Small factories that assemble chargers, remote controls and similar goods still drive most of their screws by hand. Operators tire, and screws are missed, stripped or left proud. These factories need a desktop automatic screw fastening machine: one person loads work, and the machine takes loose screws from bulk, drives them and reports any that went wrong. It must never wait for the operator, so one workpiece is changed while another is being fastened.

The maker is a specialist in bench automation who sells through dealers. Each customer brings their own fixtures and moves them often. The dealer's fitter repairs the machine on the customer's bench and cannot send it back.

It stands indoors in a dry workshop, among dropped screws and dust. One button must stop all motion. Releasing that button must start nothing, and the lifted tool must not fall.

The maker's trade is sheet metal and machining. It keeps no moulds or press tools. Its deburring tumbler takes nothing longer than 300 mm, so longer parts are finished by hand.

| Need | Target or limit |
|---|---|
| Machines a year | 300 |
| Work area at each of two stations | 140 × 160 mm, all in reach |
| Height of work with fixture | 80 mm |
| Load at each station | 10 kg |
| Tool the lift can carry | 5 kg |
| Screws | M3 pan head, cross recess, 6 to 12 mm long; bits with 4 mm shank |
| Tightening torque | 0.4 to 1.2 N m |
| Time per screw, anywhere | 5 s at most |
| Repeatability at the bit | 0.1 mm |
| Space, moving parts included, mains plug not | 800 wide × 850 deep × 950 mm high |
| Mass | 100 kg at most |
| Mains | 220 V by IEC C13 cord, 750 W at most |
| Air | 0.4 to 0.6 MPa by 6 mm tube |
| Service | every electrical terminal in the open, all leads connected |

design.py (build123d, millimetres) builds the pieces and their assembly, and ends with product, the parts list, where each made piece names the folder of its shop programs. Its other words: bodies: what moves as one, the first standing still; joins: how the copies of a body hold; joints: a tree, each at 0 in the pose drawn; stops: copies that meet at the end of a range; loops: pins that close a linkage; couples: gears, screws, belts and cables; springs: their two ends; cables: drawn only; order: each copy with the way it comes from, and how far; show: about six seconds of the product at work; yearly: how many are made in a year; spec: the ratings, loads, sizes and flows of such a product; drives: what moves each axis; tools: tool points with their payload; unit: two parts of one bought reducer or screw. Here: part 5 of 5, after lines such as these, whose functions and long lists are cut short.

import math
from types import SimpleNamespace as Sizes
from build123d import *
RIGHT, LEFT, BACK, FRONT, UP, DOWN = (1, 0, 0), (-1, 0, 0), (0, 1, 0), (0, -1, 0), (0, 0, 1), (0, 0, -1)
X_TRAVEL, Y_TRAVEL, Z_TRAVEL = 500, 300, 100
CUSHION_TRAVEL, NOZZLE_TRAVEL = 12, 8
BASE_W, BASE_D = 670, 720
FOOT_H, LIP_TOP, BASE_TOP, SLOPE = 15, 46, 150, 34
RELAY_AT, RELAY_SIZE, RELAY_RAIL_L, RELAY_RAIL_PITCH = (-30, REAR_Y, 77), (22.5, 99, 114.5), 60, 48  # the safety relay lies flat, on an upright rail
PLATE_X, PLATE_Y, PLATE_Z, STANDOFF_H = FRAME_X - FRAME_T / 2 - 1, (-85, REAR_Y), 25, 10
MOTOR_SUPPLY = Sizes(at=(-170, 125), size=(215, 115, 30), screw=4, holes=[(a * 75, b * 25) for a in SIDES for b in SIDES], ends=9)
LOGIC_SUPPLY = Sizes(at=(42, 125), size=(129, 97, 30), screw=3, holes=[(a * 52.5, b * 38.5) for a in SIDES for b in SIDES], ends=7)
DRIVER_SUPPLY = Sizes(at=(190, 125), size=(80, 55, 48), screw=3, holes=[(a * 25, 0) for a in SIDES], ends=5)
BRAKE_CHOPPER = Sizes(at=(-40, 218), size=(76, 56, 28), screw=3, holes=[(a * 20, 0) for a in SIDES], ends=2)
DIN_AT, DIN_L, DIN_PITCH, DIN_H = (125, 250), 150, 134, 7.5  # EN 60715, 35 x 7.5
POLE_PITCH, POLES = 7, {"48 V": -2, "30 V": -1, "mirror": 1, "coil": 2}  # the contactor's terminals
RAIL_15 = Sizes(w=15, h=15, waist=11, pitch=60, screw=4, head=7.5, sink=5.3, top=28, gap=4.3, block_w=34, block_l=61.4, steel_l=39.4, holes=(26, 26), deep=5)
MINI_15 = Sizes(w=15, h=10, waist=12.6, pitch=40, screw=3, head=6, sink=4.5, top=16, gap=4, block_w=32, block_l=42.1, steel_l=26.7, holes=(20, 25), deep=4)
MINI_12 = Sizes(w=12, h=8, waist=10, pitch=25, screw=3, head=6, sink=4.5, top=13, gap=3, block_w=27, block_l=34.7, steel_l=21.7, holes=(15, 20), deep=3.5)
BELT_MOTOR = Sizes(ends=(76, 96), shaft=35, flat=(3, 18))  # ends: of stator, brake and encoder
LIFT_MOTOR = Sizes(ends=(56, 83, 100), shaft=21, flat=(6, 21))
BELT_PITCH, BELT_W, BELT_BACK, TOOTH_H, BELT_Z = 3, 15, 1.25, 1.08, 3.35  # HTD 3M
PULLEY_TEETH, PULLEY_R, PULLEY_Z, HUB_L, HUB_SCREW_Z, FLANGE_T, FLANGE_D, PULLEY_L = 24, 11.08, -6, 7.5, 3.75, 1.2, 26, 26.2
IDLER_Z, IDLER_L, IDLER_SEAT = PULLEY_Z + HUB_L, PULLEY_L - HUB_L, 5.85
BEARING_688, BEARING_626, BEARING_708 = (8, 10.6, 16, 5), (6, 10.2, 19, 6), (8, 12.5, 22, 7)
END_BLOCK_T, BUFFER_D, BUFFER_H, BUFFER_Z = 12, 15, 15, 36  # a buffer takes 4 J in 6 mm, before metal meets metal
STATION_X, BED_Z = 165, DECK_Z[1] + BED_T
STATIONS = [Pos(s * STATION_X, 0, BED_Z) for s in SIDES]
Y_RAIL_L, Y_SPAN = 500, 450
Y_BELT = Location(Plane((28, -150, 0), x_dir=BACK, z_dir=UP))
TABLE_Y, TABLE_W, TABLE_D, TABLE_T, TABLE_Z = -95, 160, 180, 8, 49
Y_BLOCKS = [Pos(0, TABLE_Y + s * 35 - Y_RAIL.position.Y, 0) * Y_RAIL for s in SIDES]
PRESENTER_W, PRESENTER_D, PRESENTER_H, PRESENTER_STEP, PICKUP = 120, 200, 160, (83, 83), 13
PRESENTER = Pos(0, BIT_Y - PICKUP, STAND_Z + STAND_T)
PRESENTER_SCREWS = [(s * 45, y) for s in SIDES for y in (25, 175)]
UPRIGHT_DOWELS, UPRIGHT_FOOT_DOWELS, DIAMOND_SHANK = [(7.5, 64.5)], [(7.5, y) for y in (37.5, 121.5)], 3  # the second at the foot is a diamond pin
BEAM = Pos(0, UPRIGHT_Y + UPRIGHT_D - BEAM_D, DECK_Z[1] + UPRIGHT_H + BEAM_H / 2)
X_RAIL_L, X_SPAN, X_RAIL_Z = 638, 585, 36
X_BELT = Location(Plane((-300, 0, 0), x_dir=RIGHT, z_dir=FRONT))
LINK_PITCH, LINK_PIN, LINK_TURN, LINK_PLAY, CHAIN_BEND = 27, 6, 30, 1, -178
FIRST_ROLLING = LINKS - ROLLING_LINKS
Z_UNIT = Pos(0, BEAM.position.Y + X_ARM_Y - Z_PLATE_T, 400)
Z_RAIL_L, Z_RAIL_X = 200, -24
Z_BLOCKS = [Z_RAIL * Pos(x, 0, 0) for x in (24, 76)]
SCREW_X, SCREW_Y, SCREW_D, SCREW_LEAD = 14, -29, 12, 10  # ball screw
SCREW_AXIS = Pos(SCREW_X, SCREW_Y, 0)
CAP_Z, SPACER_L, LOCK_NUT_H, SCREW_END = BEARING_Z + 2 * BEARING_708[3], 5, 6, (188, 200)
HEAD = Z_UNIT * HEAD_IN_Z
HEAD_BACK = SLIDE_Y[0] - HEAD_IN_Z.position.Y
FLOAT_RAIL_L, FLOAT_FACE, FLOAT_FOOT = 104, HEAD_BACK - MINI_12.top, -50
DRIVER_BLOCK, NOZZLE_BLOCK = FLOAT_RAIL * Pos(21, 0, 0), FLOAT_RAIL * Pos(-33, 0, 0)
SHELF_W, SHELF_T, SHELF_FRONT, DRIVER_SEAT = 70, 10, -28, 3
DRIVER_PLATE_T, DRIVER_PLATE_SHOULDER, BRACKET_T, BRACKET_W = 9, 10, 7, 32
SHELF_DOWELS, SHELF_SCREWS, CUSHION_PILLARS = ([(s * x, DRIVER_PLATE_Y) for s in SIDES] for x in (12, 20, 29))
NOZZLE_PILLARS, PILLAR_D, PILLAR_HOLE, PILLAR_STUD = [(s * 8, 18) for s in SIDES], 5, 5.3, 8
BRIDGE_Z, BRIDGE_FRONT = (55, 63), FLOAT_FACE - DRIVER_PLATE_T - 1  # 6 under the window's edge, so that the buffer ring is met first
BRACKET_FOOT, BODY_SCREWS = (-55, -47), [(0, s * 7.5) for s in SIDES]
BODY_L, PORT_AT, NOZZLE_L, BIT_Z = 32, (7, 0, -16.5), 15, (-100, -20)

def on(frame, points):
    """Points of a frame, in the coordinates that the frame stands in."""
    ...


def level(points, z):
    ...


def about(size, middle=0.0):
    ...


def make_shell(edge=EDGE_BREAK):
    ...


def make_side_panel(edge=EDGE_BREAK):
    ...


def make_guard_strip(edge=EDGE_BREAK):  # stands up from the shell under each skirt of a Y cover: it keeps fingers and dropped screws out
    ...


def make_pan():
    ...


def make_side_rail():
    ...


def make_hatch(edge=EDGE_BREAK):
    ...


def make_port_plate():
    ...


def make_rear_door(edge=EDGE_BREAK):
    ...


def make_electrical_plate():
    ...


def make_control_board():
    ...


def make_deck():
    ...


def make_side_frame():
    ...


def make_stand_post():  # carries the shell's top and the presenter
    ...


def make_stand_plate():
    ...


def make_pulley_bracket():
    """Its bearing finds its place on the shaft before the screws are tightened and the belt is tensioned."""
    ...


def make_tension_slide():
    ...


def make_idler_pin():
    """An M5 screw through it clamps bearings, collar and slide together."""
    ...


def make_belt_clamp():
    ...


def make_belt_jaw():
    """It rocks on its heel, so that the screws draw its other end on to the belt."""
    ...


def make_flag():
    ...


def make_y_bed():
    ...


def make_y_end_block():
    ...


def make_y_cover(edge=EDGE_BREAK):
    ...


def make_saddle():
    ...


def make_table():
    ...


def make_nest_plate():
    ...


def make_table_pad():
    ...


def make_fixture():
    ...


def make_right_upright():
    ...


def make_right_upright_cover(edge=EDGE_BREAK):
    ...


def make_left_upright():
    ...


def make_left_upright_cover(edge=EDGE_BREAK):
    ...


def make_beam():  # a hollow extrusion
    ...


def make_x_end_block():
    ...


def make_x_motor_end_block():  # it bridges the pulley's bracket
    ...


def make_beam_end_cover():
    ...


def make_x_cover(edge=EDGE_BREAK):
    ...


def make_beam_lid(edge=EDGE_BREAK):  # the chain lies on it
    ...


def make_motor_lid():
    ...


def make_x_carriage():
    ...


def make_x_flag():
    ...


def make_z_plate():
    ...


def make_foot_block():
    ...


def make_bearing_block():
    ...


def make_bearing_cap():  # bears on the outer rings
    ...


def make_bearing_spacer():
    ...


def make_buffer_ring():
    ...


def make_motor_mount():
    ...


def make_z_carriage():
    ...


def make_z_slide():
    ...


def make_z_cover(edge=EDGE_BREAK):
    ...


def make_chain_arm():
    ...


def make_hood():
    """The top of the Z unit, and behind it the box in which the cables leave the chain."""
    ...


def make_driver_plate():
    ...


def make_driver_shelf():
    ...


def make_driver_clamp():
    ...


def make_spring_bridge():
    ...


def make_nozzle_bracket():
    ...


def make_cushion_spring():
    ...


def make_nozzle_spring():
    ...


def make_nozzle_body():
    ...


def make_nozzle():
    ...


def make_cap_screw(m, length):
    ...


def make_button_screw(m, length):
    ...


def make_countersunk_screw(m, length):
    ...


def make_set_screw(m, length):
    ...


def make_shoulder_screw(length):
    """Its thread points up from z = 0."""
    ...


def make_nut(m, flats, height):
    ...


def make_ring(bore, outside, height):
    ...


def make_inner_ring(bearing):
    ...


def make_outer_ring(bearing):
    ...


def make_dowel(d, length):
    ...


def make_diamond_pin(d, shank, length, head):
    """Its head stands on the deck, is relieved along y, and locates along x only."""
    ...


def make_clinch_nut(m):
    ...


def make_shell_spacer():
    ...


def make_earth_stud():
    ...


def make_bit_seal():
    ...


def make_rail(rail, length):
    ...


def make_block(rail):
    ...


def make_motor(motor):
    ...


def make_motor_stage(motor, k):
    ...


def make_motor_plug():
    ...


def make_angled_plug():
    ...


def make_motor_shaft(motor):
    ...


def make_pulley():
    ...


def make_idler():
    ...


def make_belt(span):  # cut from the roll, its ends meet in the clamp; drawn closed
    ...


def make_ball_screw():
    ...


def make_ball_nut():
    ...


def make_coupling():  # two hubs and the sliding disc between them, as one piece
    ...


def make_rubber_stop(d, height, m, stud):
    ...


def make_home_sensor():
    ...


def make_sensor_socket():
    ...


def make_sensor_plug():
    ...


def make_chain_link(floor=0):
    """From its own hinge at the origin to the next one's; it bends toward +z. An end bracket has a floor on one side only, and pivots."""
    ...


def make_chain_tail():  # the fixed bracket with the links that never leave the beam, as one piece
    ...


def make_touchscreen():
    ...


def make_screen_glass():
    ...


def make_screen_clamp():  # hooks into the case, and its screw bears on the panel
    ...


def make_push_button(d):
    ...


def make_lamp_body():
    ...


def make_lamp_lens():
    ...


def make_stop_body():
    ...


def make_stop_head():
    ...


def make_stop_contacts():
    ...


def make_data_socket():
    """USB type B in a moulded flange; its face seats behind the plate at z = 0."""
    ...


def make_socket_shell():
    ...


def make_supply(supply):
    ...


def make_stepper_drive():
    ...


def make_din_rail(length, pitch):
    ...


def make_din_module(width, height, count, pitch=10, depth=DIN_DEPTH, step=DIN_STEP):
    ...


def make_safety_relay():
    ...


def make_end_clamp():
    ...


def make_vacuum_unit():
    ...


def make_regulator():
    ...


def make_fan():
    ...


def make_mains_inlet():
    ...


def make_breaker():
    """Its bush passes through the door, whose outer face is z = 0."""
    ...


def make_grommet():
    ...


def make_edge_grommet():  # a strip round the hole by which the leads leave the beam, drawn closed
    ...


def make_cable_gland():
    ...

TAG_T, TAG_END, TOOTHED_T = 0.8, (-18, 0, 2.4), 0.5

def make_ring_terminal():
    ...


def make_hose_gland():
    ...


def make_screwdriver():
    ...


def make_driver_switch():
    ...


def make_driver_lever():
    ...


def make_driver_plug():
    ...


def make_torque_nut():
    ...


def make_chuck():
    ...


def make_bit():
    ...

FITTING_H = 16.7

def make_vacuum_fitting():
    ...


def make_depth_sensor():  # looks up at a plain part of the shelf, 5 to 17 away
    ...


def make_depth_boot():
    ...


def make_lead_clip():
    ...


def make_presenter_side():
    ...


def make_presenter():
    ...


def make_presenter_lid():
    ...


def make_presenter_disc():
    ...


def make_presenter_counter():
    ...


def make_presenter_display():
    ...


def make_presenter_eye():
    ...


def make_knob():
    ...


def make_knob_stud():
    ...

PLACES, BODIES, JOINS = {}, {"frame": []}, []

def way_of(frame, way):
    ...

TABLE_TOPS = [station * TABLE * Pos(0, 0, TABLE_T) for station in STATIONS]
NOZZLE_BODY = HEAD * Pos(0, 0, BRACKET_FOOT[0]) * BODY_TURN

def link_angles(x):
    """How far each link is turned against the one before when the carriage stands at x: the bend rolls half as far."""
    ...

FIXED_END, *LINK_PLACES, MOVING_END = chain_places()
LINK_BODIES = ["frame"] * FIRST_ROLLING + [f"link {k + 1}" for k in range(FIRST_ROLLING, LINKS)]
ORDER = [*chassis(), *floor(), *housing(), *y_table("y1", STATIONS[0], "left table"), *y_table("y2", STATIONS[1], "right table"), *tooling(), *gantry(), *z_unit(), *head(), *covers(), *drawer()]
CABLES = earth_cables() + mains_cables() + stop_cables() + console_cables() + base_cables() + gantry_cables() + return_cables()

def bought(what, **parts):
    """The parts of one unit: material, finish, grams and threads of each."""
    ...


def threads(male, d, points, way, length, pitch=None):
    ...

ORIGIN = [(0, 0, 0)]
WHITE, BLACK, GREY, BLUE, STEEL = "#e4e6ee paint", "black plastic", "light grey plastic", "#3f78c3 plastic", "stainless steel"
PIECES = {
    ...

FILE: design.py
    **bought("electric screwdriver, 30 V DC 55 W motor with planetary gears and torque clutch, 0.3 to 1.6 N m, 1000 rpm, keyed 6-pole plug",
             Screwdriver=("abs", BLUE, 400), Screwdriver_switch=("abs", "#35b4e8 plastic", 2), Screwdriver_lever=("abs", BLACK, 3), Screwdriver_plug=("pvc", BLACK, 6),
             Screwdriver_torque_nut=("steel", "blackened steel", 55), Screwdriver_chuck=("steel", "steel", 13)),
    **bought("cross bit PH1, 4 mm shank with flat, 80 long", Bit=("tool steel", "steel", 7.5)),
    **bought("push-in pneumatic fitting M5, 4 mm tube, straight, 10 bar", Vacuum_fitting=("brass", "nickel", 7.6, threads(True, 5, ORIGIN, DOWN, 4))),
    **bought("screw presenter with rotary disc for M1 to M5, 24 V 15 W, with ready sensor and counter",
             Presenter=("stainless steel 304", STEEL, 2380, threads(False, 5, level(PRESENTER_SCREWS, 0), UP, 10)), Presenter_lid=("pc", "#1d1d22 plastic", 45), Presenter_disc=("steel", "steel", 16),
             Presenter_side=("abs", BLACK, 52), Presenter_counter=("abs", BLUE, 5), Presenter_display=("pc", "#2a1418 plastic", 1), Presenter_light_barrier=("abs", BLUE, 1)),
    **bought("knurled thumb screw 20 mm, M5 x 12", Knob=("pa6", "#14905a plastic", 4), Knob_stud=("steel", "zinc steel", 5, threads(True, 5, ORIGIN, DOWN, 12))),
}


def spot(frame, point=(0, 0, 0)):
    return [round(v, 3) for v in on(frame, [point])[0]]


def joint(name, kind, base, frame, axis, body=None, **more):
    return {"name": name, "type": kind, "on": base, "moves": body or name, "at": spot(frame), "axis": way_of(frame, axis), **more}


BELT_AXES = [("y1", STATIONS[0] * Y_BELT, Y_SPAN, "Y belt-1"), ("y2", STATIONS[1] * Y_BELT, Y_SPAN, "Y belt-2"), ("x", BEAM * X_BELT, X_SPAN, "X belt-1")]
BELT_RATIO = 360 / (PULLEY_TEETH * BELT_PITCH)
LEFT_WORK, RIGHT_WORK, SHOW_SPEED = (-180, 150, -93), (145, 159, -53), 360  # x, y and z of a screw at each station
NOZZLE_TIP = (0, 0, BRACKET_FOOT[0] - BODY_L - NOZZLE_L)
PICK_DEPTH = PRESENTER.position.Z + PRESENTER_STEP[1] + 0.5 - spot(HEAD, NOZZLE_TIP)[2]  # the nozzle comes down over the screw's head


def carriage_at(x):
    """The carriage and the chain that rolls with it."""
    return {"x": x, **{body: round(now - drawn, 2) for body, now, drawn in list(zip(LINK_BODIES, link_angles(x), link_angles(0)))[FIRST_ROLLING + 1:-1]}}


def traverse(start, end):
    stride = 2 * LINK_PITCH
    marks = sorted({start, end, *(x for x in range(-5 * stride, 5 * stride, stride) if min(start, end) < x < max(start, end))}, reverse=end < start)
    return [{"move": carriage_at(x), "seconds": round(abs(x - last) / SHOW_SPEED, 2), "steady": True} for last, x in zip(marks, marks[1:])]


def fastening(axis, work, turns):
    """Fetch a screw while the table comes in, carry it over, drive it home and return."""
    x, y, z = work
    return [
        {"move": {"z": PICK_DEPTH, axis: y / 2}, "seconds": 0.4},
        {"move": {"z": 0, axis: y}, "seconds": 0.4},
        *traverse(0, x),
        {"move": {"z": z + 6, "spindle": 360 * (turns - 3)}, "seconds": 0.5},
        {"move": {"z": z, "nozzle": 4, "spindle": 360 * turns}, "seconds": 0.5, "steady": True},
        {"move": {"z": 0, "nozzle": 0}, "seconds": 0.5},
        *traverse(x, 0),
        {"move": {axis: 0}, "seconds": 0.4},
    ]


def copies(name, piece):
    return [place * piece for place in PLACES[name]]


if __name__ == "__main__":
    assembly = Compound(children=[
        *copies("Deck", make_deck()),  # Deck
        *copies("Side frame", make_side_frame()),  # Side frame
        *copies("Stand post", make_stand_post()),  # Stand post
        *copies("Shell spacer", make_shell_spacer()),  # Shell spacer
        *copies("Diamond pin", make_diamond_pin(5, DIAMOND_SHANK, 16, 7)),  # Diamond pin
        *copies("Earth terminal", make_ring_terminal()),  # Earth terminal
        *copies("Toothed washer", make_ring(4.3, 8, TOOTHED_T)),  # Toothed washer
        *copies("Y bed", make_y_bed()),  # Y bed
        *copies("Belt motor", make_motor(BELT_MOTOR)),  # Belt motor
        *copies("Belt motor encoder", make_motor_stage(BELT_MOTOR, 1)),  # Belt motor encoder
        *copies("Belt motor shaft", make_motor_shaft(BELT_MOTOR)),  # Belt motor shaft
        *copies("Belt motor plug", make_motor_plug()),  # Belt motor plug
        *copies("Pulley", make_pulley()),  # Pulley
        *copies("Pulley bracket", make_pulley_bracket()),  # Pulley bracket
        *copies("Shaft bearing inner ring", make_inner_ring(BEARING_688)),  # Shaft bearing inner ring
        *copies("Shaft bearing outer ring", make_outer_ring(BEARING_688)),  # Shaft bearing outer ring
        *copies("Tension slide", make_tension_slide()),  # Tension slide
        *copies("Idler", make_idler()),  # Idler
        *copies("Idler pin", make_idler_pin()),  # Idler pin
        *copies("Idler bearing inner ring", make_inner_ring(BEARING_688)),  # Idler bearing inner ring
        *copies("Idler bearing outer ring", make_outer_ring(BEARING_688)),  # Idler bearing outer ring
        *copies("Nut M5", make_nut(5, 8, 4.7)),  # Nut M5
        *copies("Y belt", make_belt(Y_SPAN)),  # Y belt
        *copies("Belt clamp", make_belt_clamp()),  # Belt clamp
        *copies("Belt jaw", make_belt_jaw()),  # Belt jaw
        *copies("Y rail", make_rail(RAIL_15, Y_RAIL_L)),  # Y rail
        *copies("Y block", make_block(RAIL_15)),  # Y block
        *copies("Home sensor", make_home_sensor()),  # Home sensor
        *copies("Y end block", make_y_end_block()),  # Y end block
        *copies("Buffer", make_rubber_stop(BUFFER_D, BUFFER_H, 4, 10)),  # Buffer
        *copies("Left upright", make_left_upright()),  # Left upright
        *copies("Right upright", make_right_upright()),  # Right upright
        *copies("Electrical plate", make_electrical_plate()),  # Electrical plate
        *copies("Pan", make_pan()),  # Pan
        *copies("Side rail", make_side_rail()),  # Side rail
        *copies("DIN rail", make_din_rail(DIN_L, DIN_PITCH)),  # DIN rail
        *copies("Relay rail", make_din_rail(RELAY_RAIL_L, RELAY_RAIL_PITCH)),  # Relay rail
        *copies("End clamp", make_end_clamp()),  # End clamp
        *copies("Standoff M3x10", make_ring(3, 4.2, STANDOFF_H)),  # Standoff M3x10
        *copies("Clinch nut M4", make_clinch_nut(4)),  # Clinch nut M4
        *copies("Earth stud", make_earth_stud()),  # Earth stud
        *copies("Nut M4", make_nut(4, 7, 3.2)),  # Nut M4
        *copies("Motor supply", make_supply(MOTOR_SUPPLY)),  # Motor supply
        *copies("Logic supply", make_supply(LOGIC_SUPPLY)),  # Logic supply
        *copies("Driver supply", make_supply(DRIVER_SUPPLY)),  # Driver supply
        *copies("Brake chopper", make_supply(BRAKE_CHOPPER)),  # Brake chopper
        *copies("Stepper drive", make_stepper_drive()),  # Stepper drive
        *copies("Earth block", make_din_module(36, 48, 3)),  # Earth block
        *copies("Contactor", make_din_module(36, 68, 5, POLE_PITCH)),  # Contactor
        *copies("Safety relay", make_safety_relay()),  # Safety relay
        *copies("Terminal block", make_din_module(40, 48, 3)),  # Terminal block
        *copies("Vacuum unit", make_vacuum_unit()),  # Vacuum unit
        *copies("Control board", make_control_board()),  # Control board
        *copies("Port plate", make_port_plate()),  # Port plate
        *copies("Data socket", make_data_socket()),  # Data socket
        *copies("Data socket shell", make_socket_shell()),  # Data socket shell
        *copies("Power button", make_push_button(16)),  # Power button
        *copies("Power button nut", make_nut(16, 19, 3)),  # Power button nut
        *copies("Clinch nut M3", make_clinch_nut(3)),  # Clinch nut M3
        *copies("Foot", make_rubber_stop(30, FOOT_H, 8, 20)),  # Foot
        *copies("Shell", make_shell()),  # Shell
        *copies("Side panel", make_side_panel()),  # Side panel
        *copies("Guard strip", make_guard_strip()),  # Guard strip
        *copies("Cable gland", make_cable_gland()),  # Cable gland
        *copies("Cable gland nut", make_nut(12, 18, 5)),  # Cable gland nut
        *copies("Touchscreen", make_touchscreen()),  # Touchscreen
        *copies("Screen glass", make_screen_glass()),  # Screen glass
        *copies("Screen clamp", make_screen_clamp()),  # Screen clamp
        *copies("Push button", make_push_button(22)),  # Push button
        *copies("Push button nut", make_nut(22, 25, 3)),  # Push button nut
        *copies("Alarm lamp", make_lamp_body()),  # Alarm lamp
        *copies("Alarm lamp lens", make_lamp_lens()),  # Alarm lamp lens
        *copies("Alarm lamp nut", make_ring(22, 29, 5)),  # Alarm lamp nut
        *copies("Emergency stop", make_stop_body()),  # Emergency stop
        *copies("Emergency stop head", make_stop_head()),  # Emergency stop head
        *copies("Emergency stop nut", make_ring(22, 29, 6)),  # Emergency stop nut
        *copies("Emergency stop contacts", make_stop_contacts()),  # Emergency stop contacts
        *copies("Rear door", make_rear_door()),  # Rear door
        *copies("Grommet", make_grommet()),  # Grommet
        *copies("Fan", make_fan()),  # Fan
        *copies("Mains inlet", make_mains_inlet()),  # Mains inlet
        *copies("Breaker", make_breaker()),  # Breaker
        *copies("Breaker nut", make_nut(12, 14, 3)),  # Breaker nut
        *copies("Air regulator", make_regulator()),  # Air regulator
        *copies("Hatch", make_hatch()),  # Hatch
        *copies("Left upright cover", make_left_upright_cover()),  # Left upright cover
        *copies("Right upright cover", make_right_upright_cover()),  # Right upright cover
        *copies("Saddle", make_saddle()),  # Saddle
        *copies("Home flag", make_flag()),  # Home flag
        *copies("Y cover", make_y_cover()),  # Y cover
        *copies("Table", make_table()),  # Table
        *copies("Presenter", make_presenter()),  # Presenter
        *copies("Presenter side", make_presenter_side()),  # Presenter side
        *copies("Presenter counter", make_presenter_counter()),  # Presenter counter
        *copies("Presenter display", make_presenter_display()),  # Presenter display
        *copies("Presenter lid", make_presenter_lid()),  # Presenter lid
        *copies("Presenter disc", make_presenter_disc()),  # Presenter disc
        *copies("Presenter light barrier", make_presenter_eye()),  # Presenter light barrier
        *copies("Stand plate", make_stand_plate()),  # Stand plate
        *copies("Nest plate", make_nest_plate()),  # Nest plate
        *copies("Washer M5", make_ring(5.3, 10, 1)),  # Washer M5
        *copies("Table pad", make_table_pad()),  # Table pad
        *copies("Fixture", make_fixture()),  # Fixture
        *copies("Knob", make_knob()),  # Knob
        *copies("Knob stud", make_knob_stud()),  # Knob stud
        *copies("Thin nut M8", make_nut(8, 13, 4)),  # Thin nut M8
        *copies("Washer M8", make_ring(8.4, 16, 1.6)),  # Washer M8
        *copies("Nut M8", make_nut(8, 13, 6.8)),  # Nut M8
        *copies("X carriage", make_x_carriage()),  # X carriage
        *copies("Beam", make_beam()),  # Beam
        *copies("X belt", make_belt(X_SPAN)),  # X belt
        *copies("X rail", make_rail(RAIL_15, X_RAIL_L)),  # X rail
        *copies("X block", make_block(RAIL_15)),  # X block
        *copies("X end block", make_x_end_block()),  # X end block
        *copies("X motor end block", make_x_motor_end_block()),  # X motor end block
        *copies("Beam end cover", make_beam_end_cover()),  # Beam end cover
        *copies("Motor lid", make_motor_lid()),  # Motor lid
        *copies("Beam lid", make_beam_lid()),  # Beam lid
        *copies("Edge grommet", make_edge_grommet()),  # Edge grommet
        *copies("X flag", make_x_flag()),  # X flag
        *copies("X cover", make_x_cover()),  # X cover
        *copies("Z plate", make_z_plate()),  # Z plate
        *copies("Z carriage", make_z_carriage()),  # Z carriage
        *copies("Bearing block", make_bearing_block()),  # Bearing block
        *copies("Foot block", make_foot_block()),  # Foot block
        *copies("Z rail", make_rail(MINI_15, Z_RAIL_L)),  # Z rail
        *copies("Z block", make_block(MINI_15)),  # Z block
        *copies("Buffer ring", make_buffer_ring()),  # Buffer ring
        *copies("Ball screw", make_ball_screw()),  # Ball screw
        *copies("Ball nut", make_ball_nut()),  # Ball nut
        *copies("Thrust bearing inner ring", make_inner_ring(BEARING_708)),  # Thrust bearing inner ring
        *copies("Thrust bearing outer ring", make_outer_ring(BEARING_708)),  # Thrust bearing outer ring
        *copies("Bearing cap", make_bearing_cap()),  # Bearing cap
        *copies("Bearing spacer", make_bearing_spacer()),  # Bearing spacer
        *copies("Lock nut", make_nut(8, 12, LOCK_NUT_H)),  # Lock nut
        *copies("Foot bearing inner ring", make_inner_ring(BEARING_626)),  # Foot bearing inner ring
        *copies("Foot bearing outer ring", make_outer_ring(BEARING_626)),  # Foot bearing outer ring
        *copies("Coupling", make_coupling()),  # Coupling
        *copies("Motor mount", make_motor_mount()),  # Motor mount
        *copies("Chain arm", make_chain_arm()),  # Chain arm
        *copies("Lift motor", make_motor(LIFT_MOTOR)),  # Lift motor
        *copies("Lift motor brake", make_motor_stage(LIFT_MOTOR, 1)),  # Lift motor brake
        *copies("Lift motor encoder", make_motor_stage(LIFT_MOTOR, 2)),  # Lift motor encoder
        *copies("Lift motor shaft", make_motor_shaft(LIFT_MOTOR)),  # Lift motor shaft
        *copies("Lift motor plug", make_angled_plug()),  # Lift motor plug
        *copies("Sensor socket", make_sensor_socket()),  # Sensor socket
        *copies("Sensor socket nut", make_nut(8, 10, 3)),  # Sensor socket nut
        *copies("Sensor plug", make_sensor_plug()),  # Sensor plug
        *copies("Z slide", make_z_slide()),  # Z slide
        *copies("Driver shelf", make_driver_shelf()),  # Driver shelf
        *copies("Driver plate", make_driver_plate()),  # Driver plate
        *copies("Nozzle body", make_nozzle_body()),  # Nozzle body
        *copies("Bit seal", make_bit_seal()),  # Bit seal
        *copies("Nozzle", make_nozzle()),  # Nozzle
        *copies("Vacuum fitting", make_vacuum_fitting()),  # Vacuum fitting
        *copies("Nozzle bracket", make_nozzle_bracket()),  # Nozzle bracket
        *copies("Driver clamp", make_driver_clamp()),  # Driver clamp
        *copies("Screwdriver", make_screwdriver()),  # Screwdriver
        *copies("Screwdriver switch", make_driver_switch()),  # Screwdriver switch
        *copies("Screwdriver lever", make_driver_lever()),  # Screwdriver lever
        *copies("Screwdriver plug", make_driver_plug()),  # Screwdriver plug
        *copies("Screwdriver torque nut", make_torque_nut()),  # Screwdriver torque nut
        *copies("Screwdriver chuck", make_chuck()),  # Screwdriver chuck
        *copies("Float rail", make_rail(MINI_12, FLOAT_RAIL_L)),  # Float rail
        *copies("Float block", make_block(MINI_12)),  # Float block
        *copies("Spring bridge", make_spring_bridge()),  # Spring bridge
        *copies("Cushion spring", make_cushion_spring()),  # Cushion spring
        *copies("Cushion pillar", make_shoulder_screw(BRIDGE_Z[0] + SHELF_T)),  # Cushion pillar
        *copies("Nozzle spring", make_nozzle_spring()),  # Nozzle spring
        *copies("Nozzle pillar", make_shoulder_screw(-SHELF_T - BRACKET_FOOT[0])),  # Nozzle pillar
        *copies("Depth sensor", make_depth_sensor()),  # Depth sensor
        *copies("Depth sensor boot", make_depth_boot()),  # Depth sensor boot
        *copies("Cable clip", make_lead_clip()),  # Cable clip
        *copies("Bit", make_bit()),  # Bit
        *copies("Hood", make_hood()),  # Hood
        *copies("Hose gland", make_hose_gland()),  # Hose gland
        *copies("Hose gland nut", make_nut(25, 32, 5)),  # Hose gland nut
        *copies("Chain tail", make_chain_tail()),  # Chain tail
        *copies("Chain bracket", make_chain_link(1)),  # Chain bracket
        *copies("Chain link", make_chain_link()),  # Chain link
        *copies("Z cover", make_z_cover()),  # Z cover
        *copies("Button screw M3x4", make_button_screw(3, 4)),  # Button screw M3x4
        *copies("Button screw M3x6", make_button_screw(3, 6)),  # Button screw M3x6
        *copies("Button screw M4x6", make_button_screw(4, 6)),  # Button screw M4x6
        *copies("Button screw M4x8", make_button_screw(4, 8)),  # Button screw M4x8
        *copies("Button screw M4x10", make_button_screw(4, 10)),  # Button screw M4x10
        *copies("Button screw M4x20", make_button_screw(4, 20)),  # Button screw M4x20
        *copies("Button screw M5x16", make_button_screw(5, 16)),  # Button screw M5x16
        *copies("Cap screw M3x6", make_cap_screw(3, 6)),  # Cap screw M3x6
        *copies("Cap screw M3x10", make_cap_screw(3, 10)),  # Cap screw M3x10
        *copies("Cap screw M3x12", make_cap_screw(3, 12)),  # Cap screw M3x12
        *copies("Cap screw M3x16", make_cap_screw(3, 16)),  # Cap screw M3x16
        *copies("Cap screw M3x30", make_cap_screw(3, 30)),  # Cap screw M3x30
        *copies("Cap screw M4x10", make_cap_screw(4, 10)),  # Cap screw M4x10
        *copies("Cap screw M4x12", make_cap_screw(4, 12)),  # Cap screw M4x12
        *copies("Cap screw M4x16", make_cap_screw(4, 16)),  # Cap screw M4x16
        *copies("Cap screw M4x20", make_cap_screw(4, 20)),  # Cap screw M4x20
        *copies("Cap screw M4x30", make_cap_screw(4, 30)),  # Cap screw M4x30
        *copies("Cap screw M5x16", make_cap_screw(5, 16)),  # Cap screw M5x16
        *copies("Cap screw M5x30", make_cap_screw(5, 30)),  # Cap screw M5x30
        *copies("Cap screw M5x40", make_cap_screw(5, 40)),  # Cap screw M5x40
        *copies("Cap screw M6x20", make_cap_screw(6, 20)),  # Cap screw M6x20
        *copies("Cap screw M8x25", make_cap_screw(8, 25)),  # Cap screw M8x25
        *copies("Countersunk screw M3x8", make_countersunk_screw(3, 8)),  # Countersunk screw M3x8
        *copies("Countersunk screw M5x12", make_countersunk_screw(5, 12)),  # Countersunk screw M5x12
        *copies("Countersunk screw M5x16", make_countersunk_screw(5, 16)),  # Countersunk screw M5x16
        *copies("Countersunk screw M5x30", make_countersunk_screw(5, 30)),  # Countersunk screw M5x30
        *copies("Dowel 3x16", make_dowel(3, 16)),  # Dowel 3x16
        *copies("Dowel 4x16", make_dowel(4, 16)),  # Dowel 4x16
        *copies("Dowel 5x16", make_dowel(5, 16)),  # Dowel 5x16
        *copies("Dowel 6x16", make_dowel(6, 16)),  # Dowel 6x16
        *copies("Dowel 6x20", make_dowel(6, 20)),  # Dowel 6x20
        *copies("Set screw M4x4", make_set_screw(4, 4)),  # Set screw M4x4
        *copies("Set screw M4x6", make_set_screw(4, 6)),  # Set screw M4x6
    ])

product = {
    "name": "Desktop screw-fastening robot with two tables",
    "yearly": 300,
    "pieces": PIECES,
    "bodies": BODIES,
    "joins": JOINS,
    "joints": [
        joint("y1", "slide", "frame", STATIONS[0] * Y_BLOCKS[0] * Pos(0, 0, RAIL_15.h), RIGHT, "left table", range=[0, Y_TRAVEL]),
        joint("y2", "slide", "frame", STATIONS[1] * Y_BLOCKS[0] * Pos(0, 0, RAIL_15.h), RIGHT, "right table", range=[0, Y_TRAVEL]),
        joint("x", "slide", "frame", BEAM * Pos(0, -RAIL_15.h, 0), RIGHT, "carriage", range=list(about(X_TRAVEL))),
        # over the presenter the controller stops the head at the screw; the whole stroke is free over the tables, up to their inner edges
        joint("z", "slide", "carriage", Z_UNIT * Z_BLOCKS[0] * Pos(0, 0, MINI_15.h), RIGHT, "slide", range=[-Z_TRAVEL, 0], after=carriage_at(TABLE_W / 2 - STATION_X)),
        joint("cushion", "slide", "slide", HEAD * DRIVER_BLOCK * Pos(0, 0, MINI_12.h), RIGHT, range=[0, CUSHION_TRAVEL], holds_by="load"),
        joint("nozzle", "slide", "cushion", HEAD * NOZZLE_BLOCK * Pos(0, 0, MINI_12.h), RIGHT, range=[0, NOZZLE_TRAVEL], holds_by="load"),
        joint("spindle", "hinge", "cushion", HEAD * Pos(0, 0, BIT_Z[1]), DOWN),
        joint("z rotor", "hinge", "carriage", Z_UNIT * SCREW_AXIS * Pos(0, 0, CAP_Z), UP),
        *[joint(f"{axis} rotor", "hinge", "frame", frame, UP) for axis, frame, span, belt in BELT_AXES],
        *[joint(f"{axis} idler", "hinge", "frame", frame * Pos(span, 0, IDLER_SEAT + BEARING_688[3]), UP) for axis, frame, span, belt in BELT_AXES],
        *[joint(LINK_BODIES[k], "hinge", LINK_BODIES[k - 1], LINK_PLACES[k], BACK, range=[-LINK_PLAY - angle, LINK_TURN + LINK_PLAY - angle], limp=True)
          for k, angle in enumerate(link_angles(0)) if k >= FIRST_ROLLING],
    ],
    "stops": [
        {"joint": "cushion", "at": 0, "between": ["Driver shelf-1", "Cushion pillar-1"]},
        {"joint": "cushion", "at": CUSHION_TRAVEL, "between": ["Driver plate-1", "Spring bridge-1"]},
        {"joint": "nozzle", "at": NOZZLE_TRAVEL, "between": ["Nozzle bracket-1", "Driver shelf-1"]},
        {"joint": "nozzle", "at": 0, "between": ["Nozzle bracket-1", "Nozzle pillar-1"]},
    ],
    "couples": [
        *[{"follows": f"{axis} rotor", "drive": axis, "ratio": -BELT_RATIO, "between": [f"Belt clamp-{k}", f"Pulley-{k}"], "belt": belt} for k, (axis, frame, span, belt) in enumerate(BELT_AXES, 1)],
        *[{"follows": f"{axis} idler", "drive": f"{axis} rotor", "between": [f"Pulley-{k}", f"Idler-{k}"], "belt": belt} for k, (axis, frame, span, belt) in enumerate(BELT_AXES, 1)],
        {"follows": "z rotor", "drive": "z", "ratio": -360 / SCREW_LEAD, "between": ["Ball screw-1", "Ball nut-1"], "unit": True},
    ],
    "springs": [
        *[{"copy": f"Cushion spring-{k}", "from": ["cushion", spot(HEAD, (*p, DRIVER_PLATE_SHOULDER))], "to": ["slide", spot(HEAD, (*p, BRIDGE_Z[0]))]} for k, p in enumerate(CUSHION_PILLARS, 1)],
        *[{"copy": f"Nozzle spring-{k}", "from": ["nozzle", spot(HEAD, (*p, BRACKET_FOOT[1]))], "to": ["cushion", spot(HEAD, (*p, -SHELF_T))]} for k, p in enumerate(NOZZLE_PILLARS, 1)],
    ],
    # the chain's last link is pinned to the bracket on the carriage
    "loops": [{"between": [LINK_BODIES[-1], "carriage"], "at": spot(MOVING_END), "axis": list(BACK)}],
    "drives": [
        *[{"joint": axis, "by": [f"Belt motor-{k}", f"Belt motor shaft-{k}"], "rated": 80, "peak": 150, "speed": 800} for k, (axis, frame, span, belt) in enumerate(BELT_AXES, 1)],
        {"joint": "z", "by": ["Lift motor-1", "Lift motor shaft-1"], "rated": 250, "peak": 600, "speed": 250, "brake": True},
        {"joint": "spindle", "by": ["Screwdriver torque nut-1", "Screwdriver chuck-1"], "rated": 0.4, "peak": 1.6, "speed": 6000},
    ],
    "tools": [
        {"on": "Nozzle-1", "at": spot(HEAD, NOZZLE_TIP), "payload_kg": 0.01},
        {"on": "Z slide-1", "at": spot(HEAD, (0, HEAD_BACK, 0)), "payload_kg": 5},
        *[{"on": f"Table-{k}", "at": spot(top), "payload_kg": 10} for k, top in enumerate(TABLE_TOPS, 1)],
    ],
    # Rails
    #   220 V AC, 3.4 A at most: inlet with fuse (6.3 A slow) and switch, breaker (6 A) in the live core, terminal block, then three cores to each supply
    #   earth: inlet to the door's stud and to the earth block; from the block a lead each to shell, pan, electrical plate, deck and the supplies' terminal
    #   48 V, 7.3 A: motor supply, contactor's first pole, then a 1.5 mm2 core to each of the four stepper drives (8 A peak, 80 V at most)
    #     and to the brake chopper, which burns what the axes give back (4 J each at most) and holds the rail to 52 V, with the contactor open too;
    #     from each of the five a 1.5 mm2 core returns straight to the supply's minus
    #   24 V, 4.5 A: logic supply, power button, then the control board, which fuses it (3 A) for all below; 5 V and 3.3 V are made on the board
    #   30 V, 2 A: driver supply, contactor's second pole, then through chain and hose to the screwdriver's plug; the board starts it and reads "torque reached"
    #     only the plus core of that lead is broken at the contactor: its return and signal cores run through
    # Loads and inputs
    #   Y1, X and Y2 motors (4.2 A), Z motor (3 A): drives 1, 2, 4 and 3; four cores of 0.75 mm2 each; step and direction from the board
    #   four encoders: each by a screened lead to its own drive
    #   Z brake (0.3 A), vacuum valve (0.05 A), alarm lamp (0.02 A): transistor outputs of the board, gates driven at 5 V; the brake's 24 V comes through the safety relay
    #   four home switches, depth sensor, vacuum switch, presenter's ready signal, two start buttons, pause button: opto-coupled inputs of the board
    #   touchscreen (0.3 A, RS-232), presenter (0.6 A), fan (0.08 A), two data sockets: plugs of the board;
    #     presenter and fan share the brake's 24 V, 1 A in all through an instant contact of the safety relay
    #   each pin-out on the board has a header of its own series and pin count (JST XH, PH, VH): no lead fits where it would do harm
    #   emergency stop: two channels to the safety relay, which at once cuts the 24 V of brake, presenter and fan, and tells the board
    #     to brake the axes and stop the screwdriver; 0.5 s later it drops the contactor (all four axes and the screwdriver)
    #   contactor's coil (0.13 A): 24 V from a delayed contact of the safety relay, and back to the logic supply's minus
    #   reset button: to the safety relay's monitored reset, in series with the contactor's mirror contact; releasing the stop starts nothing,
    #     and a welded contactor prevents the reset
    # Air: regulator, 6 mm tube, valve and ejector; 4 mm suction tube through chain and hose to the nozzle
    "cables": CABLES,
    "order": ORDER,
    "show": fastening("y1", LEFT_WORK, 4) + fastening("y2", RIGHT_WORK, 8),
    "spec": {"grams": 75000, "volts": 220, "watts": 750, "size": [BASE_W, None, None],
             # the 0.8 bar is suction, below the air outside
             "flows": [{"of": "air", "bar": 0.8, "in": spot(HEAD, (0, 2.3, NOZZLE_TIP[2] + 1)), "out": spot(NOZZLE_BODY * Pos(*PORT_AT), (FITTING_H - 1, 0, 0))}]},
}
